Subject: Toy quadcopter with propeller guards

Hello,

We sell toys online and want a radio-controlled quadcopter for beginners from eight years up, with propeller guards. We plan on 100,000 a year.

It belongs in the 170 mm class. Flying-ready, guards on, it must lie in our mailer's tray, 190 x 190 x 45 mm inside, and weigh no more than 55 g. We want 7 minutes of hovering on a charge, 30 m of range on our 2.4 GHz transmitter, and full-throttle lift of at least 1.3 times its weight at 3.7 V. It has no camera, but may look as if it had one. A child should tell nose from tail at 10 m, and find it at dusk.

Most returns in this trade follow the first crash or a rough parcel journey. It should survive a 1 m fall on a hard floor. If it drifts into a flat wall at 0.5 m/s, from any side, the blades must not touch the wall or the guards. If hair or a curtain stops a rotor, all motors must stop within a second. Buyers should change a propeller or guard at home with one small screwdriver at most. Our repair desk must be able to change a motor without soldering.

The battery is charged outside the craft on our USB lead, which fits a single 3.7 V lithium cell with a two-pole BT2.0 plug. It must not be reachable without a tool, and no loose screw may be left in a child's hand. EN 71, EN IEC 62115 and ASTM F963 apply. We supply transmitter and lead.

You can count on a general toy factory: electronics assembly, metal stamping and turning, plastics moulding, printing and painting, sewing, die casting and packing, with the usual suppliers of springs, magnets, batteries, motors, wire, foam and fasteners.

Regards,
Product manager

# The design

**1. What flight, falls and charging ask**

- Hover: I plan on 49 g, so each rotor lifts 12.3 g. The 1.3 target asks 49 x 1.3 / 4 = 16 g each at 3.7 V.
- Fall: if feet and floor give 3 mm, a 1 m fall stops at 1000 / 3 = 333 times gravity. That is 0.049 x 9.81 x 333 = 160 N on four feet, about 40 N each.
- Drift into a wall: 0.5 x 0.049 x 0.5² = 6 mJ, in the worst case on one guard.
- Charging: the battery door is opened for every flight, hundreds of times in the toy's life.

**2. A large propeller on a small motor**

Rotor axes stand 80 mm apart and carry 70 mm propellers, which leaves nearly 10 mm between neighbouring blades. Each needs about 0.82 mN m at 9,000 rpm to hover.

The motor is a bought 7 x 16 mm coreless one that gives 0.77 mN m per ampere. Driving the propeller directly, it would need 0.82 / 0.77 = 1.06 A, and its 1.37 ohm winding would lose 1.06² x 1.37 = 1.54 W beside the 0.77 W that reaches the propeller. Four take 9.2 W, so 80 % of a 350 mAh cell, 1.04 Wh, lasts 6.8 minutes at best. A 55 mm direct propeller needs 70 / 55 = 1.27 times the power for the same lift at equal efficiency. Even with a gear's 10 % loss saved, the geared craft's 7.9 minutes fall to 7.9 / (1.27 x 0.9) = 6.9.

So I gear it: 10 teeth on 26, module 0.3. The motor's share falls to 0.82 / (2.6 x 0.9) = 0.35 mN m, and about 0.51 A with its own losses. Hovering then takes 2.12 A, with 0.08 A for lamps and controller. A 300 mAh cell, a gram lighter, would last only 0.24 Ah / 2.08 A = 6.9 minutes, so I take 350 mAh: 0.28 Ah / 2.12 A = 7.9 minutes. At full throttle and 3.7 V, I estimate 18 g of lift per rotor.

**3. Holding a 5.4 mm gear centre in a plastic toy**

If motor and rotor sat in different mouldings, every screw joint would shift the mesh. Both therefore stand in the ABS frame. The motor drops into a hollow leg on to ledges, gripped by four crush ribs at its foot and again below the gears. The rotor shaft runs in two oil-soaked bronze bushes, 5.5 mm from centre to centre, in a tower beside it. Only about 0.4 mm of wall remains between bush seat and motor seat, so crush ribs grip each bush and leave that wall clear.

The pinion is nylon and the wheel acetal, because unlike plastics wear each other less. A stalled motor puts 2.1 / 1.5 = 1.4 N on a tooth, or 1.4 / (2.6 x 0.3 x 0.3) = 6 MPa with width, module and a form factor of 0.3.

**4. A propeller that lets go before the teeth do**

The polypropylene propeller is pushed on the shaft's plain 1.0 mm tip and stops on the wheel. I estimate that it slips at 12 mN m. That loads a tooth with 12 / 3.9 = 3.1 N, or 13 MPa, about a third of what I estimate it bears. At the tightest fit, 0.092 mm instead of 0.03, the grip could reach 37 mN m and use that up unless the polypropylene yields, so the bore's limits must be worked out again. It pulls off with about 24 N, against 0.2 N of lift, so a buyer changes it by hand. A screwed hub would send the whole strike into the gears.

**5. Guards that meet the wall first**

Separate full rings round rotors 80 mm apart can be 80 mm across at most. With a 2.5 mm rod, that leaves 2.4 mm to the blade. They would also add weight where no wall reaches. I use four separate arcs of 92 degrees at the corners, 6 mm clear of the blades. Over their end balls the craft measures 170.5 mm, while the blades reach only 150 mm, so a flat wall meets the guards first.

They are polypropylene, which springs back. Two pegs and one screw hold each, so one broken guard costs one screw to change.

**6. A battery that comes out every time**

The 8 x 20 x 31.5 mm high-rate cell lies in the belly, under the board. The stowed plug ahead of it and the switch behind leave no room for a longer one, so it gains its capacity in thickness. At 25 C it can give 8.8 A; at full throttle the motors take 3.4 A on a fresh cell.

In the fall, the 9 g battery presses on the door with 0.009 x 9.81 x 333 = 29 N. A snap door opens without a tool, and a screw thread in plastic wears with every charge. The door has a tongue at the back and an M1.6 screw in a steel nut at the front. The screw's neck is thinner than its thread, so it stays in the door. The nut lies under a rim closed over it with heat, so the driver can't push it into the body.

**7. Colours, lights and one seam**

A single upper shell would have one colour and need paint. I split it: a blue canopy with the front arms, green covers on the rear arms and a black tail. Front propellers are white, rear ones black. A blind lens in the nose gives the camera look.

Frame and covers meet 20 mm above the floor, level with the axes of the lights. Each clear light cap is caught by its neck between the two halves, without a screw or a sideways hole in the shells. The tail cover lies over a tongue on the canopy, which therefore needs no screw at its rear.

**8. Stopping, wiring and radio**

One board carries receiver, gyro, controller and four motor switches. Each motor's current is measured. At its loosest fit a blocked propeller may slip on its shaft, at an estimated 4 mN m against the stalled motor's 4.9, and the motor then turns on. So the stop trips on current: at full throttle, 1.5 A in one motor for 0.3 s stops all four. That lies between full throttle's own 0.85 A and the 4 / (2.6 x 0.9 x 0.77) = 2.2 A of such a slip. At part throttle the limit is lower. The controller also holds the motors' total to 5 A, below the battery's 7 A cut-off. Four blocked rotors would then get only 5 / 4 = 1.25 A each and not trip the stop, so 0.3 s at that total stops all four as well. Full throttle takes 3.4 A. The slide switch cuts the controller's supply, and pull-downs then hold the motors off.

Two motor wires and two lamp wires run in each hollow arm, and each pair has its own plug. The aerial is a 31 mm wire, a quarter wave at 2.4 GHz, under the plastic bonnet.

**Making**

- Shells, door, bezel: ABS, injection moulded, walls about 1 mm. The frame's details open up or down, apart from small pads in the motor seats that strip off the core, so its mould needs no slides.
- Guards and propellers: polypropylene, moulded.
- Pinion, wheel: moulded, with the teeth in one mould half so that no parting line crosses their working length.
- Light caps and lens: polycarbonate, moulded; two slides form the cap's neck.
- Rotor shafts: stainless wire, cold headed, then knurled at the wheel's seat.
- Board: FR4, 0.8 mm. Foam pad: die cut.
- Bought: motors, bushes, lamps, cell, switch, connectors, 17 thread-forming screws of 1.4 x 4 mm, door screw and nut.

**Assembly**

1. Press bushes and door nut into the frame; close the rim over the nut.
2. Press pinions on the motors, and motors into the legs.
3. Screw in the board with its pad and switch.
4. Lay in the lights, clip and plug the wires.
5. Insert each shaft from below, back its head and press on the wheel, in mesh.
6. Drop in the nose, then fit rear arm covers, canopy and tail. Drive nine screws from below.
7. Push on propellers, screw on guards.
8. Plug in the battery outside the belly, stow it and close the door.

To change a motor, the repair desk removes propeller, guard and covers, then draws off the gear wheel, which overlaps the motor. That is the price of the short gear centre.

**Check against the brief**

- Tray: met, 170.5 x 170.5 x 38 mm in 190 x 190 x 45 mm. Rough parcel journey: to be tested in it.
- 55 g: met by the sum of the parts, about 49 g. My own aim of 42 g, which stands in the specification, is missed and stays open: 7 g must come off, or the specification take the brief's 55 g.
- 7 minutes: 7.9 calculated; to be tested.
- Lift: 4 x 18 / 49 = 1.5 at 3.7 V; to be tested.
- 30 m range: to be tested; the transmitter's protocol must be asked for first.
- Nose from tail, and dusk: colours and four lamps provided; to be tested at 10 m.
- Wall at 0.5 m/s: to be tested. A guard bends at an estimated 4 N; rising to that over 6 mm it takes 12 mJ, against 6. Above about 0.7 m/s, corner-on, it may touch the blade. A chair leg can also pass the 70 mm openings between guards.
- 1 m fall: to be tested, arms and feet above all. Their stress, also with all 160 N on one foot, and the door's under 29 N have still to be calculated.
- Blocked rotor: 1.5 A in one motor, or 5 A in all four, for 0.3 s set at full throttle; to be tested with the loosest propeller, which must also settle the lower limits at part throttle. Polypropylene relaxes: with a grip under 1.5 x 0.77 x 2.6 x 0.9 = 2.7 mN m, a blocked propeller slips without a trip, so the bore must keep more than that. The free rotors have no brakes and 0.7 s left to run down, which needs a sum too.
- Guard at home: met, with one screw. Propeller: to be tested, since its grip varies from an estimated 8 N to 24 x 0.092 / 0.03 = 74 N across the tolerances, less if the polypropylene yields.
- Motor without soldering: to be tested. The leads have plugs, but the wheel must be drawn off and pressed on again.
- Charging lead: met, with a BT2.0 plug on one 3.7 V cell. Tool-only access: met by the door's screw. No loose screw: met at the battery door, where a 1.6 mm thread can't drop through the 1.3 mm hole, missed at the guards, whose screws come free when one is changed. Before release they must be made captive in the guard. A neck like the door screw's needs a plain stretch in the frame as long as its thread. Only 2.9 mm lies there under the light cap, which leaves 2.9 / 2 = 1.4 mm of thread instead of 2.8. Whether that holds a guard in a crash has to be tried, or another way to keep the screw worked out. Standards: to be tested.

The model doesn't have captive guard screws yet.

design.py (build123d, millimetres) builds the pieces and their assembly, and ends with product, the parts list, where each made piece names the folder of its shop programs. Its other words: bodies: what moves as one, the first standing still; joins: how the copies of a body hold; joints: a tree, each at 0 in the pose drawn; holds_by: the pair that keeps a setting, or hand, or load; couples: gears, screws, belts and cables; cables: drawn only; order: each copy with the way it comes from, and how far; show: about six seconds of the product at work; set: formed after fitting; yearly: how many are made in a year; spec: the ratings, loads, sizes and flows of such a product; turn: leaves its place by turning; drives: what moves each axis; balances: it walks, flies, swims or balances; tolerances: datums, sizes and fits that matter, by piece. Part 1 of 2:

FILE: design.py
"""Toy quadcopter, 170 mm class: four geared rotors with guards, moulded shells, one lithium cell."""
import math
from bisect import bisect
from functools import cache
from itertools import accumulate

from build123d import *


# ---- Layout: the nose points to -y, the craft's left is +x
ROTOR_XY = 40  # rotor axes from the middle, each way
SEAM = 20  # where frame and covers meet
WALL = 0.95
BELLY_WALL, RIB, TALL_RIB = 1, 1.1, 1.4
DRAFT = 1.5
GAP = 0.1  # between covers
CORNERS = {"rear left": 45, "rear right": 135, "front right": 225, "front left": 315}  # the way each arm points
BLADE_ANGLE = {"rear left": -49, "rear right": 69, "front right": -46, "front left": 76}
HAND = {"rear left": 1, "rear right": -1, "front right": 1, "front left": -1}  # 1: anticlockwise from above

# ---- Body. Hood rows: y, half width, height above the seam, fullness, place and depth of the flute beside the bonnet
NOSE_Y, TAIL_Y = -36.3, 37.5
TAIL_JOINT, TAIL_LEAN = 28.5, 16  # where the tail cover meets canopy and arm covers
HOOD = [(-38, 8.2, 3, 2.6, 5.5, 0), (-35, 10.2, 5.7, 2.6, 6.2, 0), (-31, 12.1, 8.2, 2.4, 7.2, 0.5), (-25, 13.9, 10.4, 2.4, 8.6, 1.1), (-15, 15.2, 12.3, 2.4, 9.8, 1.8),
        (-5, 15.8, 13.4, 2.4, 10, 1.7), (7, 15.5, 12.8, 2.4, 9.6, 0.8), (18, 14.4, 11, 2.7, 8.5, 0.2), (27, 13, 9.5, 3, 8, 0), (31, 12.3, 8.9, 3, 8, 0)]
FLUTE_W = 2
BELLY = [(10.2, 3.8), (10.9, 4), (11.4, 4.3), (11.4, 4.4), (11.4, 4.4), (11.4, 4.4), (11.4, 4.4), (11.4, 4.4), (10.4, 4), (9.4, 3.6)]  # depth below the seam and fullness at the same rows
BELLY_Z = SEAM - BELLY[4][0]
# Hump rows: y, half width, height above its base, fullness
HUMP_BASE, SCOOP_Y, SCOOP_LEAN = 26, -6.6, 8
HUMP = [(-9, 9.6, 11.7, 2.3), (-3, 10.2, 12, 2.3), (4, 10.2, 11.5, 2.2), (12, 9.5, 9, 2.1), (19, 8.2, 5.8, 2.1), (25, 6, 2.6, 2.1)]
# Arm rows, rear left: x, from y, to y, height above the seam, depth below it
ARM = [(9, -2, 28, 8, 7.5), (12, -1, 27, 7.2, 6.4), (14, 1, 25.6, 6.5, 5.3), (16, 5, 24.8, 5.7, 4.3), (19, 11.8, 25.7, 5.1, 3.5), (24, 17.9, 30.2, 4.7, 3.1), (31, 25.1, 36.9, 4.5, 3), (38.5, 32.7, 44.3, 4.5, 3)]
ARM_FULL = (2.6, 3)
HUMP_BLEND, SCOOP_LIP, ROOT_BLEND, POD_BLEND = 5, 0.4, 2.5, 1.8  # hump into hood, the scoop's lip, arms into body, arms into pods
COVER_EDGE = [(-2.6, SEAM - 1), (1, 23.5), (7, 26.8), (16, 28), (TAIL_JOINT + 2, 27.2)]  # y, z: where the canopy lies on the rear arm covers
BLISTER, BLISTER_R = (10.2, -22.4, 26.5), 1.9  # the pair of studs on the bonnet
LAP_X, LAP_Y, LAP_Z = (8.3, 11.7), (15, 19), 26.8  # the rear arm covers' tab under the canopy's edge
TONGUE_W, TONGUE_Y, TONGUE_TOP = 6, (24.4, 28.2), 28.2  # the canopy's, under the tail cover

# ---- Nose and scoop
BEZEL = (8.4, (3.3, 2.4), (9.6, 4))  # half width; height and fullness above and below the seam
BEZEL_T, BEZEL_PROUD = 1.55, 0.3
EAR_X, EAR_Z = (6.8, 8.9), (16.5, 20.6)  # behind the nose's wall
LENS_Z, LENS_D, RING_D, RING_H, LENS_PROUD = 16.7, 9.6, 11.6, 0.5, 1.2
VISOR = [(-5.7, 31), (-4.2, 34.1), (-0.8, 35.8), (5.4, 35.8)]  # y, z of its upper face
VISOR_PLAN = [(7.7, -6), (6.2, -4.2), (5.2, -2.7), (4.4, -0.8), (2.7, 5.5)]  # half of its outline
VISOR_T, VISOR_PEGS, VISOR_PEG_D = 1.1, (0.6, 3.6), 1.5

# ---- Pod and leg, about the rotor's axis with x along the arm. Ovals: z, middle, half length, half width
POD_SEAM = (SEAM, -1.9, 9.1, 7.3)
POD_RIM = (26.8, -1.8, 8.2, 6.7)
POD_FLOOR = (14, -2.4, 8.4, 6.3)
LEG_TOP, LEG_END = (15.4, -5.5, 5.3, 5.2), (2.8, -5.4, 5, 4.7)
FOOT_D = 3.2
LEG_FLOOR = 1.5
SLOT_W, SLOT_TOP = 2.4, 9.4
SLOT_FROM = 2.3  # the slots end round, and leave the floor whole round the foot
LEDGE_Z, LEDGE_D, GROOVE_W, GROOVE_R = 7.1, 5.8, 1.7, 4.4  # under the motor, and the way of its leads
CRUSH, CRUSH_W, CRUSH_ANGLES, CRUSH_TOP = 0.1, 0.8, (42, 154), 22  # ribs in the motor's seat, to each side: interference, width, places, end
CRUSH_PAD = 2.6  # each grips the can at its foot, and again with a pad under the mesh, over which the core strips
SEAT_WIDE = 7.8  # between the ribs the seat is oval, which keeps the leg's wall even
CRADLE_ANGLE, CHEEK_R = 50, 4.8  # they back the ribs above the leg: a wall to each side of the tower, and one to each side of the groove
TOWER_D = 4.6  # holds both bushes
DECK_PLAY = 0.45  # round the gears, so that the cover lifts off over them

# ---- Guard: all four are alike, and stand level
GUARD_Z, GUARD_R, GUARD_X, GUARD_SPAN = 32.8, 45.5, -3, 92
GUARD_ROD, STRUT_ROOT, STRUT_ROD, GUARD_BALL = 2.5, 2.7, 2.1, 3.8
STRUT = [(2.3, 2.8, 12.5), (6.2, 6.4, 12.5), (27.2, 17.6, 20.6)]  # root, and two bends
STRUT_BEND = 6
RISER_ANGLE, RISER_T = 16, 2.3  # the web from strut to arc
RISER = [(0, 9), (0.3, 6.2), (0.65, 4.6), (1, 2.4)]  # share of the way down from the arc, and width
RISER_FOOT = (2, 17, 6.1)  # inside the arc, at this angle, under it
PEG_D, PEG_L, PEG_PLAY = 1.8, 1.2, 0.15  # two pegs keep it from turning
GUARD_SCREW_X, GUARD_SEAT, GUARD_PAD_D = 3.1, 12.8, 5.4  # one screw holds it

# ---- Propeller. Blade rows: radius, leading edge y and z, trailing edge y and z, thickness
HUB_TOP, HUB_D, HUB_DISH_D, HUB_DISH = 36, 4.6, 2.7, 1
BLADE = [(0, 1.7, 34.8, -1.7, 33.4, 1.1), (3.5, 3, 35.1, -3.7, 32.4, 0.85), (8.5, 3.1, 35.1, -7, 30.6, 0.8), (35, 2.9, 34.9, -3.3, 33.4, 0.75)]
TIP_R = 1.8  # the tip's trailing corner
CAMBER, BLADE_EDGE = 0.06, 0.25
# Along the chord, the share of the thickness over that of the edges: a round nose, the least wall that PP fills, and a thinned tail
AEROFOIL = [(0, 0), (0.03, 0.65), (0.08, 0.95), (0.16, 1), (0.5, 1), (0.82, 1), (0.92, 0.9), (0.96, 0.55), (1, 0)]
HUB_TIGHT, HUB_GRIP, HUB_PLAY = 0.03, 1.7, 0.04  # a 0.97 bore on the plain 1.0 tip: off with 24 N, and slips at 12 mN m, a third of what a tooth bears

# ---- Drive. Motor and rotor both stand in the frame, which alone sets the mesh
MOTOR_D, MOTOR_L, MOTOR_SHAFT, MOTOR_E, MOTOR_NOSE = 7, 16, 1, 4.5, 2.5  # coreless motor 7 x 16
MOTOR_Z = LEDGE_Z + MOTOR_L
DECK = MOTOR_Z + 0.6  # underside of the cup's floor, clear of a can of 16.5
KNURL_L, KNURL_TEETH = 3.4, 10  # on the motor's shaft
MODULE, PINION_TEETH, WHEEL_TEETH, SHIFT, DEDENDUM = 0.3, 10, 26, 0.25, 1.4
MOTOR_X = -MODULE * (PINION_TEETH + WHEEL_TEETH) / 2
PINION_THIN, WHEEL_THIN = 0.03, 0.06  # backlash: the teeth run free from 0.1 too close to 0.14 too far apart
ROOT_R, TOOTH_LEAD = 0.1, 0.35  # root radius; chamfer on the ends that slide into mesh
PINION_R, WHEEL_R = MODULE * (PINION_TEETH / 2 + 1 + SHIFT), MODULE * (WHEEL_TEETH / 2 + 1 - SHIFT)  # over the tips
PINION_W, PINION_FLOOR = 4, 0.6  # the floor of its bore stops on the motor shaft's tip
PINION_Z = MOTOR_Z + MOTOR_E + PINION_FLOOR - PINION_W
BUSH_D, BUSH_BORE, BUSH_L, BUSH_CHAMFER, BUSH_TIGHT = 2.5, 1.5, 2, 0.05, 0.03  # oil-soaked sintered bronze, two to a rotor
BUSH_RIBS, BUSH_LAND, BUSH_RELIEF = 4, 0.06, 0.08  # V-shaped crush ribs grip each bush; between them its seat is clear, which spares the thin wall toward the motor
BUSH_BAND = [-0.05, 0.02]  # limits over the ribs, which keep every bush tight
BUSH_Z, BUSH_PROUD, TOWER_BORE = (16.5, 22), 0.1, 1.9  # each is pressed in from its own end, on to a shoulder
TOWER_TOP = BUSH_Z[1] + BUSH_L - BUSH_PROUD
END_PLAY, TIGHT, GLUE_GAP = 0.15, 0.05, 0.12  # of the rotor shaft, each way; of all that is pressed on a knurl; across a glued seat
WHEEL_Z = BUSH_Z[1] + BUSH_L + END_PLAY  # the shaft's shoulder, on which the wheel stops
WHEEL_BOSS, WHEEL_W, WHEEL_HUB_D, WHEEL_HUB, WHEEL_WEB = 0.3, 2.6, 3.4, 0.5, 0.9
HUB_FOOT = WHEEL_Z + WHEEL_BOSS + WHEEL_W + WHEEL_HUB  # the propeller stops on the wheel
SHAFT_D, SEAT_D, TIP_D, TIP_LEAD, SHAFT_TOP = BUSH_BORE - 0.04, 1.1, 1, 0.3, 32.4  # journal, the wheel's knurl, the propeller's seat
HEAD_D, HEAD_H = 2.2, 0.5  # the lift pulls it against the lower bush
SHAFT_Z = BUSH_Z[0] - END_PLAY - HEAD_H
HUB_BAND, GEAR_BAND, SEAT_BAND = [-0.05, 0.01], [-0.04, 0.02], [-0.01, 0.012]  # limits that keep the drive's fits tight: propeller's bore, both gears' bores, the shaft's two seats

# ---- Light cap, along the arm
CAP_D, CAP_FROM, CAP_TO = 6.8, 7.2, 11.7
CAP_FLUTES, CAP_FLUTE_D, CAP_FLUTE = 12, 1.2, 0.2
NECK_D, NECK_FLATS, NECK_FROM, FLANGE_D, FLANGE_T = 5.2, 4.6, 5.2, 5.8, 1
LAMP_D, LAMP_L, LAMP_X, LAMP_LEGS, LAMP_PITCH = 3, 5.3, 4.6, 1.4, 2.54  # 3 mm lamp without flange

# ---- Screws: thread-forming 1.4 x 4
SCREW_D, SCREW_L, SCREW_HEAD, SCREW_HEAD_H = 1.4, 4, 2.7, 1.16
PILOT_D, CLEAR_D, COUNTERBORE_D, BOSS_D, SPIGOT = 1.1, 1.6, 3.1, 3, 0.5
SCREW_SEAT = SEAM - 1.6
ARM_SCREWS = (19.5, 28.5)  # x and y on each arm
CLIP_Y, CLIP_W, CLIP_Z = 2.6, 0.75, 18.55  # a notch to each side of each screw pinches the wires below the seam: place, width, floor
TAIL_SCREWS = [(0, 32)]

# ---- Board, battery and door
BOARD_Z, BOARD_T, BOARD_W, BOARD_FROM, BOARD_TO, BOARD_R = 19.4, 0.8, 22, -28.6, 27, 3
BOARD_TOP = BOARD_Z + BOARD_T
BOARD_SCREWS = [(x, y) for y in (-25.9, 23.8) for x in (-7.8, 7.8)]
MOUTH_X, LOOM_Y, LAMP_Y = 10.4, 14.6, 8.9  # where the wires leave the motors' and the lamps' sockets
LOOM_SOCKET, LOOM_PLUG, LOOM_PITCH = (4.5, 4.2, 1.4), (3.9, 3, 1.2), 1.2  # Molex Pico-EZmate: deep, wide, high
LAMP_SOCKET, LAMP_PLUG, LAMP_IN, LAMP_POLES = (4.25, 4, 2.9), (5, 2.9, 1.8), 3, 1  # JST SH
POWER_AT, POWER_PITCH = (-0.4, -19.1, 10), 2.6  # mouth of the BT2.0 socket, stowed across the bay on its pigtail
POWER_SOCKET, POWER_PLUG, POWER_IN = (7.6, 6.4, 4.2), (9.3, 5.2, 3), 4.8
PIGTAIL_HOLES = [(-9.2, -19.2), (-9.2, -21.8)]  # plus and minus
SWITCH_Y = 24.2
AERIAL_AT, AERIAL_D = (0, -27.2), 0.6
SWITCH_HOLE, POWER_HOLE, AERIAL_HOLE = 0.9, 1.2, 0.8  # plated
CELL, CELL_END, CELL_AT, PROTECTION = (20, 31.5, 8), 4.5, (0, 2, 10), (18.5, 3.6)  # high-rate pouch cell 802030, and width and height of its protection board
CELL_FRONT, CELL_BACK, CELL_PLAY = CELL_AT[1] - CELL[1] / 2, CELL_AT[1] + CELL[1] / 2, 0.3
SHOULDER_Y, SHOULDER_LEAD, SHELF_W = CELL_FRONT + CELL_END - 0.2, 0.4, 3  # a shelf and a rib stop the pouch itself, over and under its protection board
GUIDE_X, GUIDE_PLAY, GUIDE_RAMP, GUIDE_Z = 7.5, 0.5, 1.5, (11, 14, 15.6)  # two ramps lead the cell in behind the shelf
SIDE_RIB_Y, GABLE_Z, GABLE_TOP = 4, 13, 17
PAD, PAD_R = (12, 14, 2), 2
DOOR_W, DOOR_FROM, DOOR_TO, DOOR_T, DOOR_GAP, DOOR_R = 23.2, -23.6, 19.8, 1, 0.15, 1.5
RAIL_TOP, RAIL_Y, DOOR_RIBS = 13.2, (-17, 14), (-5, 0, 5)  # the door is a tray: its side rails make it stiff, and the cell lies on its ribs
HOOK_W, HOOK_L, HOOK_Z = 12, 2.2, (10, 11.1)  # the door's tongue, over the frame
DOOR_SCREW_Y, DOOR_EAR_D, DOOR_EAR_TOP, DOOR_EAR_T = -27, 5.8, 11.6, 1.2
VENTS, VENT_Y, VENT = (-4.5, -1.5, 1.5, 4.5), -17.5, (7, 1.2)  # ahead of the pouch
WIRE_D, LAMP_WIRE_D, LEAD_D = 0.8, 0.6, 1.1  # AWG 28, 30 and thin-walled 22

# ---- Door screw: M1.6, necked. It is run through the door's small hole once, and then stays in the door
DOOR_SCREW_D, DOOR_SCREW_PITCH, DOOR_SCREW_L, DOOR_THREAD_L, DOOR_NECK_D, DOOR_HOLE_D, DOOR_HEAD = 1.6, 0.35, 5, 1.8, 1.1, 1.3, (3.2, 1.3)
NUT_FLATS, NUT_H, NUT_TIGHT, NUT_BOSS_D = 3.2, 1.3, 0.05, 5.6  # ISO 4032
NUT_Z = DOOR_EAR_TOP - DOOR_EAR_T + DOOR_SCREW_L - DOOR_THREAD_L
NUT_LIP = 0.6  # the boss's rim is heat-staked over the nut, and holds it against the driver's push
NUT_BOSS_TOP = NUT_Z + NUT_H + NUT_LIP

# ---- Slide switch
SLIDE_SWITCH_L = 8.5  # body length along the travel
SLIDE_SWITCH_W = 3.7  # body width
SLIDE_SWITCH_H = 3.5  # body height, along the lever
SLIDE_SWITCH_TURN = 0  # 0: lever up from the board, 90: lever level with the board
SLIDE_SWITCH_MID = 1.75  # height of the body's middle above the board
SLIDE_SWITCH_LEVER = 8  # how far the lever stands out: 1.2 proud of the belly, for a fingertip
SLIDE_SWITCH_LEVER_X = 2  # lever size along the travel
SLIDE_SWITCH_LEVER_Y = 1.5  # lever size across
SLIDE_SWITCH_TRAVEL = 2  # travel from one position to the next
SLIDE_SWITCH_WAYS = 2  # positions
SLIDE_SWITCH_PINS = [[-2.5, 0], [0, 0], [2.5, 0]]  # pins' places on the board, x and y
SLIDE_SWITCH_PEGS = []  # x of the frame's solder legs, if it has them
SLIDE_SWITCH_PIN = 0.6  # pin width

UP = (Align.CENTER, Align.CENTER, Align.MIN)
DOWN = (Align.CENTER, Align.CENTER, Align.MAX)


# ---------------------------------------------------------------- skin
def pod_place(corner, z=0):
    """From a pod's own frame to the product's."""
    return Rot(0, 0, CORNERS[corner]) * Pos(ROTOR_XY * math.sqrt(2), 0, z)


POD = pod_place("rear left")


def four(limb):
    """The rear left limb at all four corners, in the order of CORNERS."""
    other = limb.mirror(Plane.YZ)
    return [limb, other, other.mirror(Plane.XZ), limb.mirror(Plane.XZ)]


def even(rows, count):
    """Rows at even steps, on curves that pass through the given ones and never overshoot them."""
    steps = [math.hypot(b[0] - a[0], max(abs(v - u) for u, v in zip(a[1:4], b[1:4]))) for a, b in zip(rows, rows[1:])]
    rates = [[(v - u) / h for u, v in zip(a, b)] for a, b, h in zip(rows, rows[1:], steps)]
    slopes = [rates[0], *([2 * p * q / (p + q) if p * q > 0 else 0 for p, q in zip(a, b)] for a, b in zip(rates, rates[1:])), rates[-1]]
    out = []
    for i in range(count):
        s, k = i * sum(steps) / (count - 1), 0
        while k < len(steps) - 1 and s > steps[k]:
            s, k = s - steps[k], k + 1
        t, h = s / steps[k], steps[k]
        out.append([(1 + 2 * t) * (1 - t) ** 2 * a + t * (1 - t) ** 2 * h * p + t * t * (3 - 2 * t) * b + t * t * (t - 1) * h * q for a, b, p, q in zip(rows[k], rows[k + 1], slopes[k], slopes[k + 1])])
    return out


def arch(x, y0, y1, high, full, flute_y=0, flute=0, *, base, side, draft, spans=12):
    """A curve across X, from y1 to y0, that rises (side 1) or hangs (side -1) from base. full: 2 an ellipse, 4 nearly square."""
    middle, half = (y0 + y1) / 2, (y1 - y0) / 2
    lean, fine = min(draft * high, 0.6 * half), []
    for k in range(401):
        turn = k * math.pi / 400
        rise = math.sin(turn) ** (2 / full) if 0 < k < 400 else 0
        y = (half - lean * rise) * math.copysign(abs(math.cos(turn)) ** (2 / full), math.cos(turn))
        fine.append(Vector(x, middle + y, base + side * rise * (high - flute * math.exp(-((abs(y) - flute_y) / FLUTE_W) ** 2))))
    run = [0, *accumulate((b - a).length for a, b in zip(fine, fine[1:]))]
    spots = [(bisect(run, s := run[-1] * k / spans) - 1, s) for k in range(1, spans)]
    points = [fine[0], *(fine[i] + (fine[i + 1] - fine[i]) * ((s - run[i]) / (run[i + 1] - run[i])) for i, s in spots), fine[-1]]
    ways = [Vector(0, -lean, way * side * high).normalized() * (run[-1] / spans) for way in (1, -1)]
    return Edge.make_spline(points, ways, parameters=list(range(spans + 1)), scale=False)


def flowing(rows, side, wall, count, base=SEAM, past=0.2, dome=None, spans=12):
    """A smooth half body along X through rows (x, y0, y1, height, fullness), which reaches a little past its base.
    dome: the x at which it closes. With a wall, it is the room inside."""
    def inside(x, column, sign):
        return sign * min(sign * row[column] - math.sqrt(wall ** 2 - (row[0] - x) ** 2) for row in fine if abs(row[0] - x) <= wall)
    past += wall / 5
    if dome:
        x, y0, y1, high, *rest = rows[-1]
        rows = rows + [(x + (dome - x) * (1 - f ** 3) ** 0.45, y0 * f, y1 * f, high * f, *rest) for f in (0.93, 0.8, 0.6, 0.4, 0.25)]
    if wall:
        fine = even(rows, 600)
        end = fine[-1][0] - wall * bool(dome)
        rows = [(x, inside(x, 1, -1), inside(x, 2, 1), inside(x, 3, 1), full, *(flute and (flute[0] - 0.4 * wall, flute[1]))) for x, y0, y1, high, full, *flute in fine[::-6][::-1] if x <= end]
    rows = [(x, y0, y1, high + past, *rest) for x, y0, y1, high, *rest in even(rows, count)]
    near = [(rows[max(k - 1, 0)], rows[min(k + 1, count - 1)]) for k in range(count)]
    steep = [min(math.hypot(1, max(abs(b[1] - a[1]), abs(b[2] - a[2])) / (b[0] - a[0])), 4) for a, b in near]
    curves = [arch(*row, base=base - side * past, side=side, draft=math.tan(math.radians(DRAFT)) * s, spans=spans) for row, s in zip(rows, steep)]
    return Solid.make_loft([Wire([curve, Edge.make_line(curve @ 1, curve @ 0)]) for curve in curves])


def half(solid, side):
    """What lies above (side 1) or below (side -1) the seam."""
    return solid.split(Plane.XY.offset(SEAM), Keep.TOP if side > 0 else Keep.BOTTOM)


@cache
def body_skin(side, wall=0):
    """The body above or below the seam, or the room inside it."""
    rows = [(y, -wide, wide, *(upper if side > 0 else lower)) for (y, wide, *upper), lower in zip(HOOD, BELLY)]
    body = flowing(rows, side, wall, 34, dome=TAIL_Y, spans=26 if side > 0 else 14).rotate(Axis.Z, 90)
    body = body.split(Plane((0, NOSE_Y + wall, SEAM), z_dir=Vector(0, 1, 0).rotate(Axis.X, -side * 0.7)), Keep.TOP)
    return body if wall else half(body, side)


@cache
def hump_skin(wall=0):
    hump = flowing([(y, -wide, wide, high, full) for y, wide, high, full in HUMP], 1, wall, 10, HUMP_BASE).rotate(Axis.Z, 90)
    return hump.split(Plane((0, SCOOP_Y, SEAM + HOOD[5][2]), z_dir=Vector(0, 1, 0).rotate(Axis.X, -SCOOP_LEAN)), Keep.TOP)


@cache
def arm_skin(side, wall=0):
    """The rear left arm above or below the seam, or the room inside it."""
    arm = flowing([(x + wall / 3 * (x == ARM[0][0]), y0, y1, up if side > 0 else down, ARM_FULL[side < 0]) for x, y0, y1, up, down in ARM], side, wall, 20, past=0.1)
    return arm if wall else half(arm, side)


def creases(builder, count=1):
    """The longest lines, off the seam's face, along which the last feature runs into what was there."""
    return builder.edges(Select.NEW).filter_by(lambda edge: abs(edge.center().Z - SEAM) > 0.1).sort_by(SortBy.LENGTH)[-count:]


def oval_cone(a, b, inset=0, z=None):
    """A straight taper between two ovals, or that part of it which lies between the heights z."""
    ovals = [[p + (q - p) * (level - a[0]) / (b[0] - a[0]) for p, q in zip(a, b)] for level in z or (a[0], b[0])]
    return Solid.make_loft([Wire([Edge.make_ellipse(long - inset, wide - inset, Plane((x, 0, level)))]) for level, x, long, wide in ovals], ruled=True)


def block(x, y, z):
    """A box between the given limits."""
    return Solid.make_box(x[1] - x[0], y[1] - y[0], z[1] - z[0], Plane((x[0], y[0], z[0])))


def post(at, d, z0, z1, draft=1):
    """A boss or core pin, d across at z0, that narrows toward z1."""
    high = abs(z1 - z0)
    plane = Plane((*at, z0), x_dir=(0.6, 0.8, 0), z_dir=(0, 0, z1 - z0))
    return Solid.make_cone(d / 2, d / 2 - high * math.tan(math.radians(draft)), high, plane) if draft else Solid.make_cylinder(d / 2, high, plane)


def along_arm(d, x0, x1, side=1):
    """A cylinder on the light cap's axis."""
    return Solid.make_cylinder(d / 2, x1 - x0, Plane((x0, 0, SEAM), x_dir=(0, 0, -side), z_dir=(1, 0, 0)))


def rib(x, y, z0, z1):
    """A rib between the given limits at z0, with draft toward z1."""
    return Solid.extrude_taper(Face.make_rect(x[1] - x[0], y[1] - y[0], Plane((sum(x) / 2, sum(y) / 2, z0), x_dir=(1, 0, 0), z_dir=(0, 0, z1 - z0))), (0, 0, z1 - z0), 0.6)


def cup():
    """The open cup on top of a pod, in which the gears run."""
    z, x, long, wide = POD_RIM
    return oval_cone((DECK + WALL, x, long - WALL - 0.2, wide - WALL - 0.2), (z + 0.2, x, long - WALL, wide - WALL))


@cache
def limb_room(side, wall=WALL):
    """The room in the rear left arm and its pod."""
    z, x, long, wide = POD_RIM
    with BuildPart() as room:
        add(arm_skin(side, wall))
        if side > 0:
            add(POD * oval_cone((DECK + WALL - wall, x, long + 0.1, wide + 0.1), (z + 3, x, long + 0.2, wide + 0.2)), mode=Mode.SUBTRACT)
        pod = oval_cone(POD_SEAM, POD_RIM if side > 0 else POD_FLOOR, wall, (SEAM - side * 0.5, DECK + WALL - wall if side > 0 else POD_FLOOR[0] + wall))
        add(POD * pod.split(Plane((NECK_FROM + WALL - wall, 0, SEAM), z_dir=(1, 0, side * 0.01)), Keep.BOTTOM))
    return room.part


def cap_seat(side):
    """Half of the round pad that the light cap bears on."""
    return half(along_arm(CAP_D, NECK_FROM - 1, CAP_TO, side), side).split(Plane((CAP_FROM + 0.07, 0, SEAM), z_dir=(1, 0, side * 0.012)), Keep.BOTTOM)


def neck_hole(side, grow=0):
    """Frame and cover hold the cap's neck between them, keyed by its two flats."""
    flat = NECK_FLATS / 2 + 0.06 + grow
    return along_arm(NECK_D + 0.12 + 2 * grow, NECK_FROM - 0.5, CAP_FROM + 1, side) & block((0, CAP_TO), (-flat, flat), (SEAM - NECK_D, SEAM + NECK_D))


def cover_bosses(places, top):
    """Screw bosses under a cover; their ends stand in the frame's recesses."""
    return [post(at, BOSS_D, SEAM - SPIGOT, top, -0.7) for at in places]


def pilots(places, top):
    """Cored up to the wall, so that the outside doesn't sink."""
    return [post(at, PILOT_D + GAP / 2, SEAM - 1, top, 0.6) for at in places]


def screw_wells(places):
    """Counterbores from below, and the screws' clear holes."""
    return [s for at in places for s in (post(at, COUNTERBORE_D, SCREW_SEAT, BELLY_Z, -1), post(at, CLEAR_D, SCREW_SEAT - 1, SEAM + 1, 0))]


def spigot_seats(places):
    return [post(at, BOSS_D + GAP, SEAM - SPIGOT, SEAM + 1, -8) for at in places]


def leg_slots():
    """Four slots, through which the motor is cooled."""
    with BuildPart() as slots:
        with BuildSketch(Plane.XY.offset(SLOT_TOP)), Locations((MOTOR_X, 0)), PolarLocations(SLOT_FROM + SLOT_W, 4):
            SlotOverall(2 * SLOT_W, SLOT_W)
        extrude(amount=-SLOT_TOP + 1, taper=-0.6)
    return slots.part


def motor_cradle():
    """What backs the crush ribs above the leg"""
    r, floor = MOTOR_D / 2 + 0.3 + WALL, POD_FLOOR[0] + WALL / 2
    with BuildPart() as cradle:
        with BuildSketch(Plane.XY.offset(floor)):
            Circle(r + 0.1)
            Polygon((0, 0), *[(2 * r, side * 2 * r * math.tan(math.radians(CRADLE_ANGLE))) for side in (-1, 1)], align=None, mode=Mode.INTERSECT)
        extrude(amount=CRUSH_TOP - floor, taper=0.8)
        for side in (1, -1):
            add(rib((-CHEEK_R, -2), sorted((side * (GROOVE_W / 2 + 0.2), side * (GROOVE_W / 2 + 0.2 + RIB))), floor, CRUSH_TOP))
    return Pos(MOTOR_X, 0, 0) * cradle.part


def motor_seat():
    """The room for the 7 mm motor can: an oval with draft, and four crush ribs with a lead-in"""
    r, slope, pad, lead = (MOTOR_D - CRUSH) / 2, math.tan(math.radians(0.6)), CRUSH_TOP - CRUSH_PAD, CRUSH_TOP - 0.6
    with BuildPart() as seat:
        add(oval_cone(*[(z, 0, (MOTOR_D + GAP / 2) / 2 + slope * (z - LEDGE_Z), SEAT_WIDE / 2 + slope * (z - LEDGE_Z)) for z in (LEDGE_Z, DECK + 1)]))
        crush_rib = rib((r - 0.5, r + 0.6), (-CRUSH_W / 2, CRUSH_W / 2), LEDGE_Z - GAP, CRUSH_TOP)
        add([crush_rib.rotate(Axis.Z, side * angle) for angle in CRUSH_ANGLES for side in (1, -1)], mode=Mode.SUBTRACT)
        with BuildSketch(Plane.XZ):
            Polygon((0, LEDGE_Z), (r, LEDGE_Z), (r + slope * (pad - 0.8 - LEDGE_Z), pad - 0.8), (r, pad), (r + slope * (lead - pad), lead), (r + 0.2, CRUSH_TOP), (0, CRUSH_TOP), align=None)
        revolve(axis=Axis.Z)
    return Pos(MOTOR_X, 0, 0) * seat.part


def bush_seats():
    """The bore through a tower: from each end a lead-in, a bush's seat with its crush ribs, and its shoulder"""
    (low, high), r, mouth, bore = BUSH_Z, (BUSH_D - BUSH_TIGHT) / 2, BUSH_D / 2 + 0.05, TOWER_BORE / 2
    deep = BUSH_L + 0.2  # the relief runs out into the lead-in
    with BuildPart() as seats:
        with BuildSketch(Plane.XY.offset(low + BUSH_L - deep), Plane.XY.offset(high)):
            Circle((BUSH_D + BUSH_RELIEF) / 2)
            with PolarLocations(r - BUSH_LAND / 2, BUSH_RIBS, 180 / BUSH_RIBS):
                Rectangle(r, r, rotation=-45, align=Align.MIN, mode=Mode.SUBTRACT)
        extrude(amount=deep)
        with BuildSketch(Plane.XZ):
            Polygon((0, SLOT_TOP - 1), (mouth + 0.08, SLOT_TOP - 1), (mouth, low - 0.2), (r, low + 0.1), (r, low + BUSH_L), (bore, low + BUSH_L), (bore + 0.04, high), (r, high),
                    (r, TOWER_TOP - 0.3), (mouth + 0.05, TOWER_TOP), (0, TOWER_TOP), align=None)
        revolve(axis=Axis.Z)
    return seats.part


@cache
def upper_limb():
    """The cover of the rear left arm and pod, hollow, with its bosses."""
    places = [(d, d) for d in ARM_SCREWS]
    with BuildPart() as pod:
        add(oval_cone(POD_SEAM, POD_RIM))
        fillet(pod.edges().sort_by(Axis.Z)[-1], 0.5)
        add(cap_seat(1))
    with BuildPart() as limb:
        add(arm_skin(1))
        add(POD * pod.part)
        fillet(creases(limb), POD_BLEND)
        add(limb_room(1), mode=Mode.SUBTRACT)
        add([POD * cup(), POD * neck_hole(1)], mode=Mode.SUBTRACT)
        add([POD * post((x, 0), 2 * (r + DECK_PLAY), DECK - 0.01, DECK + 2, 0) for x, r in ((MOTOR_X, PINION_R), (0, WHEEL_R))], mode=Mode.SUBTRACT)
        for at, row in zip(places, (ARM[4], ARM[6])):
            add(cover_bosses([at], SEAM + row[3] - 0.5))
            add(pilots([at], SEAM + row[3] - WALL), mode=Mode.SUBTRACT)
    return limb.part


@cache
def lower_limb():
    """The frame's rear left arm, with its pod, motor leg and foot."""
    places = [(d, d) for d in ARM_SCREWS]
    motor, floor = (MOTOR_X, 0), POD_FLOOR[0]
    pegs = [(STRUT[0][0], side * STRUT[0][1]) for side in (1, -1)]
    with BuildPart() as pod:
        add(oval_cone(POD_SEAM, POD_FLOOR))
        fillet(pod.edges().sort_by(Axis.Z)[0], 0.8)
        add(oval_cone(LEG_TOP, LEG_END))
        fillet(pod.edges().sort_by(Axis.Z)[0], 1.2)
        add(post(motor, FOOT_D, LEG_END[0] + 0.2, 0, 3))
        fillet(pod.edges().sort_by(Axis.Z)[0], 1.3)
        add(cap_seat(-1))
    with BuildPart() as room:
        add(limb_room(-1))
        with BuildSketch(Plane.XY.offset(SEAM + 1)), Locations(*[Location(at, 45) for at in places]):  # seats of the screws, tied to both walls
            Circle(CLIP_Y - CLIP_W / 2 - 0.05)
            Rectangle(RIB, 14)
        extrude(amount=-7, taper=-0.5, mode=Mode.SUBTRACT)
        with Locations(*[Pos(*at, CLIP_Z) * Rot(0, 0, 45) * Pos(0, side * CLIP_Y) for at in places for side in (1, -1)]):
            Box(RIB + 0.2, CLIP_W, SEAM - CLIP_Z + 1, align=UP)
        add(POD * post((GUARD_SCREW_X, 0), BOSS_D, GUARD_SEAT + SCREW_L + GAP, floor, -2), mode=Mode.SUBTRACT)
    with BuildPart() as limb:
        add(arm_skin(-1))
        add(POD * pod.part)
        fillet(creases(limb), POD_BLEND)
        add(room.part, mode=Mode.SUBTRACT)
        add([POD * post((0, 0), TOWER_D, floor + WALL / 3, TOWER_TOP), POD * motor_cradle()])
        add(POD * motor_seat(), mode=Mode.SUBTRACT)
        add(POD * post(motor, LEDGE_D, LEDGE_Z + 0.1, LEG_END[0] + LEG_FLOOR, 2), mode=Mode.SUBTRACT)
        add(POD * rib((MOTOR_X - GROOVE_R - 0.15, MOTOR_X - 2), (-GROOVE_W / 2 - 0.15, GROOVE_W / 2 + 0.15), CRUSH_TOP + 0.5, SLOT_TOP - 0.5), mode=Mode.SUBTRACT)
        add(POD * leg_slots(), mode=Mode.SUBTRACT)
        add(POD * bush_seats(), mode=Mode.SUBTRACT)
        add([POD * post(at, PEG_D + PEG_PLAY, floor - 1, floor + PEG_L + 0.3, 0) for at in pegs], mode=Mode.SUBTRACT)
        add(POD * post((GUARD_SCREW_X, 0), PILOT_D + GAP / 2, floor - 1, SEAM - 1, 0.6), mode=Mode.SUBTRACT)
        add(POD * neck_hole(-1), mode=Mode.SUBTRACT)
        add(screw_wells(places) + spigot_seats(places), mode=Mode.SUBTRACT)
    return limb.part


def bezel_plate(y0, y1, grow=0):
    """The bezel's outline, drawn out along y."""
    wide, (up, up_full), (down, down_full) = BEZEL
    curves = [arch(y0, -wide - grow, wide + grow, high + grow, full, base=SEAM, side=side, draft=0.05) for side, high, full in ((1, up, up_full), (-1, down, down_full))]
    return Solid.extrude(Face(Wire(curves)), (y1 - y0, 0, 0)).rotate(Axis.Z, 90)


def nose_opening(grow=0):
    return bezel_plate(NOSE_Y - 2, NOSE_Y + WALL + 0.3, GAP + grow)


def cover_side(grow=0, to=TAIL_JOINT + 2):
    """All that lies under the canopy's lower edge, behind the waist."""
    with BuildPart() as region:
        with BuildSketch(Plane.YZ):
            with BuildLine():
                edge = FilletPolyline(*[(y - grow, z + grow) for y, z in COVER_EDGE], radius=12)
                Polyline(edge @ 1, (to + 1, (edge @ 1).Y), (to + 1, SEAM - 1), edge @ 0)
            make_face()
        extrude(amount=70, both=True)
    return region.part


def tail_plane(shift=0):
    return Plane((0, TAIL_JOINT + shift, SEAM), z_dir=Vector(0, 1, 0).rotate(Axis.X, TAIL_LEAN))


def door_outline(inset, z0, z1):
    """The battery door without its ear, drawn out along z with draft."""
    with BuildPart() as outline:
        with BuildSketch(Plane.XY.offset(z0)), Locations((0, (DOOR_FROM + DOOR_TO) / 2)):
            RectangleRounded(DOOR_W - 2 * inset, DOOR_TO - DOOR_FROM - 2 * inset, DOOR_R - inset)
        extrude(amount=z1 - z0, taper=0.6)
    return outline.part


def door_ear(inset, more=0):
    with BuildPart() as ear:
        with BuildSketch(Plane.XY.offset(BELLY_Z - 1)), Locations((0, DOOR_SCREW_Y + 3)):
            SlotCenterToCenter(6, DOOR_EAR_D - 2 * inset, rotation=90)
        extrude(amount=DOOR_EAR_TOP + more - BELLY_Z + 1, taper=0.6)
    return ear.part


def across(points, x0, x1):
    """An outline in y and z, drawn out along x."""
    with BuildPart() as prism:
        with BuildSketch(Plane.YZ.offset(x0)):
            Polygon(*points, align=None)
        extrude(amount=x1 - x0, dir=(1, 0, 0))
    return prism.part


def cell_guide(side):
    """A ramp that leads the cell's front end in, on the stub of a rib"""
    (low, knee, top), face = GUIDE_Z, CELL_FRONT - GUIDE_PLAY
    foot = face - GUIDE_RAMP
    with BuildPart() as guide:
        add(rib(sorted((side * GUIDE_X, side * (GUIDE_X + RIB))), (foot - 0.5, face), top, low))
        add(across([(foot, low), (face, low), (face, knee)], -DOOR_W, DOOR_W), mode=Mode.SUBTRACT)
        add(rib(sorted((side * GUIDE_X, side * (CELL[0] / 2 + 0.1))), (foot - RIB, foot), top, low))
    return guide.part


def bay_ribs():
    """They stand round the cell, reach in over the door's rails and stop them"""
    foot, top, side_x = CELL_FRONT - GUIDE_PLAY - GUIDE_RAMP, GABLE_TOP, CELL[0] / 2 + CELL_PLAY
    with BuildPart() as ribs:
        add(rib((-17, 17), (CELL_BACK + CELL_PLAY, CELL_BACK + CELL_PLAY + RIB + 0.15), BELLY_Z, top - 0.5))
        for side in (1, -1):
            add(rib(sorted((side * side_x, side * 17)), (SIDE_RIB_Y - TALL_RIB / 2, SIDE_RIB_Y + TALL_RIB / 2), BELLY_Z, top - 1))
            add(rib(sorted((side * (PROTECTION[0] / 2 + CELL_PLAY), side * 17)), (SHOULDER_Y - 0.4 - TALL_RIB, SHOULDER_Y - 0.4), BELLY_Z, top - 0.2))
            add(rib(sorted((side * (GUIDE_X + RIB), side * 17)), (foot - RIB - 0.12, foot + 0.12), BELLY_Z, GUIDE_Z[2]))
        with BuildSketch(Plane.XZ):  # they fall away to the walls, under the arms' mouths
            Polygon((-17, 0), (17, 0), (17, GABLE_Z), (DOOR_W / 2, top), (-DOOR_W / 2, top), (-17, GABLE_Z), align=None)
        extrude(amount=DOOR_TO + 2, both=True, mode=Mode.INTERSECT)
        add(body_skin(-1, WALL / 2), mode=Mode.INTERSECT)
    return ribs.part


def cell_shelf():
    """Across the bay, over the protection board"""
    low = CELL_AT[2] + (CELL[2] + PROTECTION[1]) / 2 + 0.2
    front, half = SHOULDER_Y - SHELF_W, DOOR_W / 2 - 0.3
    return across([(front, low), (SHOULDER_Y - SHOULDER_LEAD + 0.05, low), (SHOULDER_Y, low + SHOULDER_LEAD), (SHOULDER_Y, low + RIB), (front, low + RIB)], -half, half)


def nut_pocket():
    """A hexagon that keeps the door screw's nut from turning, under the staked lip"""
    with BuildPart() as pocket:
        with BuildSketch(Plane.XY.offset(NUT_Z)), Locations((0, DOOR_SCREW_Y)):
            RegularPolygon((NUT_FLATS - NUT_TIGHT) / 2, 6, major_radius=False)
        extrude(amount=NUT_H)
    return pocket.part


# ---------------------------------------------------------------- shells
@cache
def make_frame():
    ear_back, screw = NOSE_Y - BEZEL_PROUD + BEZEL_T + WALL, (0, DOOR_SCREW_Y)
    with BuildPart() as fittings:  # all that stands in the belly
        add([post(at, BOSS_D, BOARD_Z, BELLY_Z - 1, -0.6) for at in BOARD_SCREWS])
        add([post(at, COUNTERBORE_D + 2 * WALL, SEAM + 1, BELLY_Z - 1, -1) for at in TAIL_SCREWS])
        add([post(screw, NUT_BOSS_D, NUT_BOSS_TOP, DOOR_EAR_TOP, -1), door_ear(-WALL, BELLY_WALL)])
        add(rib((-7, 7), (TAIL_Y - BELLY_WALL - 0.4, TAIL_Y), BELLY_Z, SEAM + 1))  # draft on the tail's inner end
        for side in (1, -1):
            add(rib(sorted((side * (EAR_X[0] + 0.4), side * 13)), (ear_back, ear_back + TALL_RIB), BELLY_Z, SEAM - 0.4))  # behind the bezel's ears
    with BuildPart() as room:
        add(body_skin(-1, BELLY_WALL))
        add(fittings.part, mode=Mode.SUBTRACT)
    with BuildPart() as frame:
        add(body_skin(-1))
        add(four(arm_skin(-1, WALL / 2)), mode=Mode.SUBTRACT)
        add(four(lower_limb()))
        fillet(creases(frame, 4), ROOT_BLEND)
        add(room.part, mode=Mode.SUBTRACT)
        add(bay_ribs())
        add([nose_opening(), door_outline(0, BELLY_Z - 1, RAIL_TOP + DOOR_GAP), door_ear(0)], mode=Mode.SUBTRACT)
        add([cell_shelf(), cell_guide(1), cell_guide(-1)])
        with Locations((0, SWITCH_Y, BELLY_Z)):
            Box(SLIDE_SWITCH_LEVER_X + SLIDE_SWITCH_TRAVEL + 1, SLIDE_SWITCH_LEVER_Y + 1, 5, mode=Mode.SUBTRACT)
        add([post(at, PILOT_D + GAP, BOARD_Z + 1, BELLY_Z + 2.6) for at in BOARD_SCREWS], mode=Mode.SUBTRACT)
        add([post(screw, DOOR_SCREW_D + 0.3, DOOR_EAR_TOP - 1, NUT_BOSS_TOP + 1, 0), nut_pocket()], mode=Mode.SUBTRACT)
        add(screw_wells(TAIL_SCREWS) + spigot_seats(TAIL_SCREWS), mode=Mode.SUBTRACT)
    return frame.part


@cache
def make_canopy():
    x, y, z = BLISTER
    shelf, tongue = VISOR[-1][1], (-TONGUE_W / 2, TONGUE_W / 2)
    with BuildPart() as canopy:
        add(body_skin(1))
        add(hump_skin())
        fillet(creases(canopy), HUMP_BLEND)
        chamfer(canopy.edges().filter_by(lambda edge: edge.bounding_box().max.Y < SCOOP_Y / 2).sort_by(lambda edge: edge.bounding_box().max.Z)[-1], SCOOP_LIP)
        with Locations((x, y, z), (-x, y, z)):
            Sphere(BLISTER_R, rotation=(0, 90, 90))
        add(four(arm_skin(1, WALL / 2))[2:], mode=Mode.SUBTRACT)
        add(four(upper_limb())[2:])
        fillet(creases(canopy, 2), ROOT_BLEND)
        add(body_skin(1, WALL), mode=Mode.SUBTRACT)
        add(hump_skin(WALL), mode=Mode.SUBTRACT)
        add(block(tongue, TONGUE_Y, (TONGUE_TOP, TONGUE_TOP + 1.1)))
        split(bisect_by=tail_plane(), keep=Keep.BOTTOM)
        add([cover_side(GAP), nose_opening()], mode=Mode.SUBTRACT)
        add(block(tongue, TONGUE_Y, (TONGUE_TOP - RIB, TONGUE_TOP)))
        for y in VISOR_PEGS:
            add([post((0, y), VISOR_PEG_D + 0.8, shelf, shelf + 1.3, 0), post((0, y), VISOR_PEG_D, shelf, shelf - VISOR_T - 0.3, 0)])
    return canopy.part


@cache
def make_left_arm_cover():
    with BuildPart() as cover:
        add(body_skin(1))
        add(arm_skin(1, WALL / 2), mode=Mode.SUBTRACT)
        split(bisect_by=tail_plane(), keep=Keep.BOTTOM)
        split(bisect_by=Plane.YZ)
        add(cover_side(), mode=Mode.INTERSECT)
        add(upper_limb())
        fillet(creases(cover), ROOT_BLEND)
        add(body_skin(1, WALL), mode=Mode.SUBTRACT)
        add(block(LAP_X, LAP_Y, (LAP_Z, LAP_Z + 2)) & cover_side() & body_skin(1, WALL / 2))
    return cover.part


def make_right_arm_cover():
    with BuildPart() as cover:
        add(make_left_arm_cover())
        mirror(about=Plane.YZ, mode=Mode.REPLACE)
    return cover.part


@cache
def make_tail_cover():
    with BuildPart() as tail:
        add(body_skin(1))
        add(body_skin(1, WALL), mode=Mode.SUBTRACT)
        split(bisect_by=tail_plane(GAP))
        add([boss & body_skin(1, WALL / 2) + block((-15, 15), (TAIL_JOINT, TAIL_Y), (SEAM - 1, SEAM + 1)) for boss in cover_bosses(TAIL_SCREWS, SEAM + 10)])
        add(pilots(TAIL_SCREWS, SEAM + 7.2), mode=Mode.SUBTRACT)
    return tail.part


@cache
def make_battery_door():
    cell_z, screw, side_x = CELL_AT[2], (0, DOOR_SCREW_Y), CELL[0] / 2 + CELL_PLAY
    front, back, bar = DOOR_FROM + DOOR_GAP + RIB, DOOR_TO - DOOR_GAP - RIB, cell_z + (CELL[2] - PROTECTION[1]) / 2 - 0.2
    with BuildPart() as room:
        with BuildSketch(Plane.XY.offset(BELLY_Z)), Locations((0, (front + back) / 2)):
            RectangleRounded(2 * side_x - 0.08, back - front, DOOR_R / 2)
        extrude(amount=RAIL_TOP + 1 - BELLY_Z, taper=-0.6)
        add(body_skin(-1, DOOR_T), mode=Mode.INTERSECT)
        add([rib((x - RIB / 2, x + RIB / 2), (SHOULDER_Y - 0.5, back + 1), BELLY_Z, cell_z) for x in DOOR_RIBS], mode=Mode.SUBTRACT)
        add(across([(SHOULDER_Y - RIB, BELLY_Z), (SHOULDER_Y, BELLY_Z), (SHOULDER_Y, bar - SHOULDER_LEAD), (SHOULDER_Y - SHOULDER_LEAD, bar), (SHOULDER_Y - RIB, bar)], -DOOR_W, DOOR_W), mode=Mode.SUBTRACT)
        add(block((POWER_AT[0] + 1, GUIDE_X - 1), (POWER_AT[1] - RIB / 2, POWER_AT[1] + RIB / 2), (BELLY_Z, POWER_AT[2])), mode=Mode.SUBTRACT)  # under the stowed plug
    with BuildPart() as door:
        add([door_outline(DOOR_GAP, BELLY_Z - 1, RAIL_TOP), door_ear(DOOR_GAP)])
        add(across([(DOOR_FROM - 1, DOOR_EAR_TOP), (front + 1, DOOR_EAR_TOP), (RAIL_Y[0], RAIL_TOP), (RAIL_Y[1], RAIL_TOP), (back - 0.5, HOOK_Z[1]), (DOOR_TO + 1, HOOK_Z[1]), (DOOR_TO + 1, SEAM), (DOOR_FROM - 1, SEAM)], -DOOR_W, DOOR_W), mode=Mode.SUBTRACT)
        add(body_skin(-1), mode=Mode.INTERSECT)
        add(room.part, mode=Mode.SUBTRACT)
        add(across([(back + 0.5, HOOK_Z[0]), (DOOR_TO + HOOK_L - 0.4, HOOK_Z[0]), (DOOR_TO + HOOK_L, HOOK_Z[0] + 0.3), (DOOR_TO + HOOK_L, HOOK_Z[1]), (back + 0.5, HOOK_Z[1])], -HOOK_W / 2, HOOK_W / 2))
        with BuildSketch(Plane.XY.offset(BELLY_Z - 1)), Locations(*[(x, VENT_Y) for x in VENTS]):
            SlotOverall(*VENT, rotation=90)
        extrude(amount=3, mode=Mode.SUBTRACT)
        add([post(screw, DOOR_HEAD[0] + 0.4, DOOR_EAR_TOP - DOOR_EAR_T, BELLY_Z - 1, -1), post(screw, DOOR_HOLE_D, BELLY_Z, DOOR_EAR_TOP + 1, 0)], mode=Mode.SUBTRACT)
    return door.part


def nose_plane(y):
    """Square to the lens's axis, looking forward."""
    return Plane((0, y, LENS_Z), x_dir=(1, 0, 0), z_dir=(0, -1, 0))


def make_nose_bezel():
    face = NOSE_Y - BEZEL_PROUD
    with BuildPart() as bezel:
        add(bezel_plate(face, face + BEZEL_T))
        with BuildSketch(nose_plane(face)):
            Circle(RING_D / 2)
        extrude(amount=RING_H, taper=25)
        for side in (1, -1):
            add(block(sorted(side * x for x in EAR_X), (face + BEZEL_T - 0.1, face + BEZEL_T + WALL - 0.05), EAR_Z))
        with BuildSketch(nose_plane(face)):
            Circle((LENS_D + GLUE_GAP) / 2)
        extrude(amount=3, both=True, mode=Mode.SUBTRACT)
    return bezel.part


def make_lens():
    """A blind lens, along z from its flange's bearing face."""
    r, high, thick = LENS_D / 2, BEZEL_T + LENS_PROUD, 1.1
    with BuildPart() as lens:
        with BuildSketch(Plane.XZ):
            with BuildLine():
                Polyline((r - 0.4, high), (r, high - 0.5), (r, 0), (r + 0.5, 0), (r + 0.5, -1), (r - thick, -1), (r - thick - 0.1, high - thick))  # flange and hollow
                TangentArc((0, high + 0.4 - thick), (r - thick - 0.1, high - thick), tangent=(1, 0))
                Line((0, high + 0.4 - thick), (0, high + 0.4))
                TangentArc((0, high + 0.4), (r - 0.4, high), tangent=(1, 0))
            make_face()
        revolve(axis=Axis.Z)
    return lens.part


def visor_profile(drop):
    """All that lies under the visor's upper face, lowered by drop."""
    (y0, z0), (y1, z1), (y2, z2), (y3, z3) = VISOR
    bend = Edge.make_three_point_arc((y0, z0), (y1, z1), (y2, z2))
    with BuildPart() as under:
        with BuildSketch(Plane.YZ):
            with BuildLine():
                arc = ThreePointArc((y0 + drop, z0 - drop / 5), bend @ 0.5 + (bend.arc_center - bend @ 0.5).normalized() * drop, (y2 + drop / 4, z2 - drop))
                Polyline(arc @ 1, (y3 + drop, z3 - drop), (y3 + drop, z0 - drop / 5), arc @ 0)
            make_face()
        extrude(amount=12, both=True)
    return under.part

def make_scoop_visor():
    with BuildPart() as visor:
        add(visor_profile(0))
        add(visor_profile(VISOR_T), mode=Mode.SUBTRACT)
        with BuildSketch(Plane.XY.offset(HUMP_BASE)):
            Polygon(*VISOR_PLAN, *[(-x, y) for x, y in VISOR_PLAN[::-1]], align=None)
        extrude(amount=12, mode=Mode.INTERSECT)
        add([post((0, y), VISOR_PEG_D + GLUE_GAP, VISOR[0][1], VISOR[-1][1] + 1, 0) for y in VISOR_PEGS], mode=Mode.SUBTRACT)
    return visor.part


def make_light_cap():
    """Along z, measured from the rotor's axis."""
    back, neck, seat = NECK_FROM - GAP - FLANGE_T, NECK_D / 2, (LAMP_D + GLUE_GAP) / 2
    with BuildPart() as cap:
        with BuildSketch(Plane.XZ):
            Polygon((seat, back), (FLANGE_D / 2, back), (FLANGE_D / 2, back + FLANGE_T), (neck, back + FLANGE_T), (neck, CAP_FROM + GAP),  # flange and neck
                    (CAP_D / 2, CAP_FROM + GAP), (CAP_D / 2 - 0.1, CAP_TO - 0.4), (CAP_D / 2 - 0.5, CAP_TO), (2.3, CAP_TO), (2, CAP_TO - 0.4), (1.4, CAP_TO - 0.4), (0.9, CAP_TO), (0, CAP_TO),
                    (0, LAMP_X + LAMP_L + 0.3), (LAMP_D / 2 - 0.5, LAMP_X + LAMP_L + 0.3), (seat, LAMP_X + LAMP_L - 1), align=None)
        revolve(axis=Axis.Z)
        with Locations((0, 0, CAP_FROM + 1)), PolarLocations(CAP_D / 2 + CAP_FLUTE_D / 2 - CAP_FLUTE, CAP_FLUTES, 180 / CAP_FLUTES):
            Cone(CAP_FLUTE_D / 2, CAP_FLUTE_D / 2 + 0.1, CAP_TO - CAP_FROM, align=UP, mode=Mode.SUBTRACT)
        add([block((-neck, neck), sorted((side * NECK_FLATS / 2, side * CAP_D)), (back + FLANGE_T, CAP_FROM + GAP)) for side in (1, -1)], mode=Mode.SUBTRACT)
    return cap.part


# ---------------------------------------------------------------- guard and rotor
def strut_points(side):
    """A strut's middle line, from its peg to the foot of its riser."""
    inside, angle, under = RISER_FOOT
    foot = Vector(GUARD_R - inside, 0, GUARD_Z - under).rotate(Axis.Z, side * angle) + (GUARD_X, 0, 0)
    return [*(Vector(x, side * y, z) for x, y, z in STRUT), foot]


@cache
def make_guard():
    """About the rotor's axis, with x along the arm."""
    root_x, root_y, root_z = STRUT[0]
    middle = Pos(GUARD_X, 0, 0)
    with BuildPart() as guard:
        with BuildSketch(Plane(middle * Rot(0, 0, -GUARD_SPAN / 2) * Plane.XZ.location)), Locations((GUARD_R, GUARD_Z)):
            Circle(GUARD_ROD / 2)
        revolve(axis=Axis((GUARD_X, 0, 0), (0, 0, 1)), revolution_arc=GUARD_SPAN)
        for side in (1, -1):
            with Locations(middle * Rot(0, 0, side * GUARD_SPAN / 2) * Pos(GUARD_R, 0, GUARD_Z)):
                Sphere(GUARD_BALL / 2)
            riser, foot = Rot(0, 0, side * RISER_ANGLE), Pos(strut_points(side)[-1])
            top = (middle * riser * Pos(GUARD_R - 0.08, 0, GUARD_Z)).position
            for share, wide in RISER:
                with BuildSketch(Plane(Pos(top + (foot.position - top) * share) * riser)):
                    SlotOverall(wide, RISER_T, rotation=90)
            loft()
            with Locations(foot * riser):
                Sphere(STRUT_ROD / 2 + 0.04)
            with BuildLine() as path:
                FilletPolyline(*strut_points(side), radius=STRUT_BEND)
            for end, rod in ((0, STRUT_ROOT), (1, STRUT_ROD)):
                with BuildSketch(Plane(path.line @ end, z_dir=path.line % end)):
                    Circle(rod / 2)
            sweep(multisection=True)
        with BuildSketch(Plane.XY.offset(root_z)), Locations((root_x, 0)):  # the root, under the pod
            SlotCenterToCenter(2 * root_y, 3.4, rotation=90)
            with Locations((GUARD_SCREW_X - root_x, 0)):
                Circle(GUARD_PAD_D / 2)
        extrude(amount=POD_FLOOR[0] - root_z, both=True, taper=3)
        with Locations(*[(root_x, side * root_y, POD_FLOOR[0]) for side in (1, -1)]):
            Cylinder(PEG_D / 2, PEG_L, align=UP)
        chamfer([e for e in guard.edges().filter_by(GeomType.CIRCLE) if abs(e.arc_center.Z - POD_FLOOR[0] - PEG_L) < 0.01 and e.radius < PEG_D], 0.3)
        with Locations(Pos(GUARD_SCREW_X, 0, 2 * root_z - POD_FLOOR[0]) * Rot(180, 0, 0)):
            CounterBoreHole(CLEAR_D / 2, COUNTERBORE_D / 2, GUARD_SEAT - 2 * root_z + POD_FLOOR[0], SCREW_L)
    return guard.part


def blade_line(row, hand, side):
    """From the leading to the trailing edge: the upper face (side 1), the camber line (0) or the lower face (-1)."""
    x, y0, z0, y1, z1, thick = row
    points = [Vector(x, hand * (y0 + (y1 - y0) * t), z0 + (z1 - z0) * t + 4 * t * (1 - t) * CAMBER * (y0 - y1) + side * (BLADE_EDGE + (thick - BLADE_EDGE) * bulge) / 2) for t, bulge in AEROFOIL]
    return Edge.make_spline(points, parameters=[t for t, bulge in AEROFOIL])


def propeller(hand):
    sections = []
    for row in BLADE:
        top, under = blade_line(row, hand, 1), blade_line(row, hand, -1)
        sections.append(Wire([top, Edge.make_line(top @ 1, under @ 1), under, Edge.make_line(under @ 0, top @ 0)]))
    (x0, _, _, y0, *_), (x1, lead, _, y1, *_) = BLADE[-2:]
    with BuildPart() as corner:  # what the tip's radius takes off
        with BuildSketch(Plane.XY.offset(HUB_FOOT)):
            with BuildLine():
                edge = FilletPolyline((x0, hand * (y0 - 0.05)), (x1 + 0.05, hand * (y1 - 0.05)), (x1 + 0.05, hand * lead), radius=TIP_R)
                Polyline(edge @ 1, (x1 + 2, hand * lead), (x1 + 2, hand * (y0 - 1)), (x0, hand * (y0 - 1)), edge @ 0)
            make_face()
        extrude(amount=HUB_TOP - HUB_FOOT, dir=(0, 0, 1))
    blade = Solid.make_loft(sections, ruled=True).split(Plane.YZ.offset(0.5), Keep.TOP) - corner.part
    r, guide, grip, land = HUB_D / 2, (TIP_D + HUB_PLAY) / 2, (TIP_D - HUB_TIGHT) / 2, SHAFT_TOP - TIP_LEAD - HUB_GRIP
    with BuildPart() as prop:
        with BuildSketch(Plane.YZ):
            Polygon((0, HUB_FOOT), (r - 0.15, HUB_FOOT), (r, BLADE[0][2] - 0.7), (r - 0.05, HUB_TOP - 0.3), (r - 0.3, HUB_TOP), (HUB_DISH_D / 2, HUB_TOP), (HUB_DISH_D / 2 - 0.1, HUB_TOP - HUB_DISH), (0, HUB_TOP - HUB_DISH), align=None)
        revolve(axis=Axis.Z)
        add([blade, blade.rotate(Axis.Z, 180)])
        with BuildSketch(Plane.YZ):  # lead-in, guide and grip
            Polygon((0, HUB_FOOT), (guide + 0.25, HUB_FOOT), (guide, HUB_FOOT + 0.45), (guide, land - 0.2), (grip, land), (grip, SHAFT_TOP + 0.5), (0, SHAFT_TOP + 0.5), align=None)
        revolve(axis=Axis.Z, mode=Mode.SUBTRACT)
    return prop.part


def make_anticlockwise_propeller():
    return propeller(1)


def make_clockwise_propeller():
    with BuildPart() as prop:
        add(propeller(1))
        mirror(about=Plane.XZ, mode=Mode.REPLACE)
    return prop.part


def gear_outline(teeth, shift, thin):
    """Involute teeth of 20 degrees with rounded roots, one of them on +x."""
    pitch = MODULE * teeth / 2
    base, root, tip = pitch * math.cos(math.radians(20)), pitch - MODULE * (DEDENDUM - shift), pitch + MODULE * (1 + shift)
    thick = MODULE * (math.pi / 2 + 2 * shift * math.tan(math.radians(20))) - thin

    def involute(r):
        angle = math.acos(min(base / r, 1))
        return math.tan(angle) - angle

    def point(r, turn, side):
        return Vector(r, 0).rotate(Axis.Z, turn + side * math.degrees(thick / (2 * pitch) + involute(pitch) - involute(r)))
    edges, past = [], math.degrees(ROOT_R / (root + ROOT_R))
    for turn in (360 * k / teeth for k in range(teeth)):
        for side in (-1, 1):
            foot = point(root + ROOT_R, turn, side)
            edges += [Edge.make_tangent_arc(foot, -foot, point(root, turn + side * past, side)), Edge.make_line(foot, point(base, turn, side)),
                      Edge.make_spline([point(base + (tip - base) * (k / 4) ** 1.5, turn, side) for k in range(5)])]
        edges += [Edge.make_line(point(tip, turn, -1), point(tip, turn, 1)), Edge.make_line(point(root, turn + past, 1), point(root, turn + 360 / teeth - past, -1))]
    face = Face(Wire(edges))
    return face if face.normal_at().Z > 0 else -face
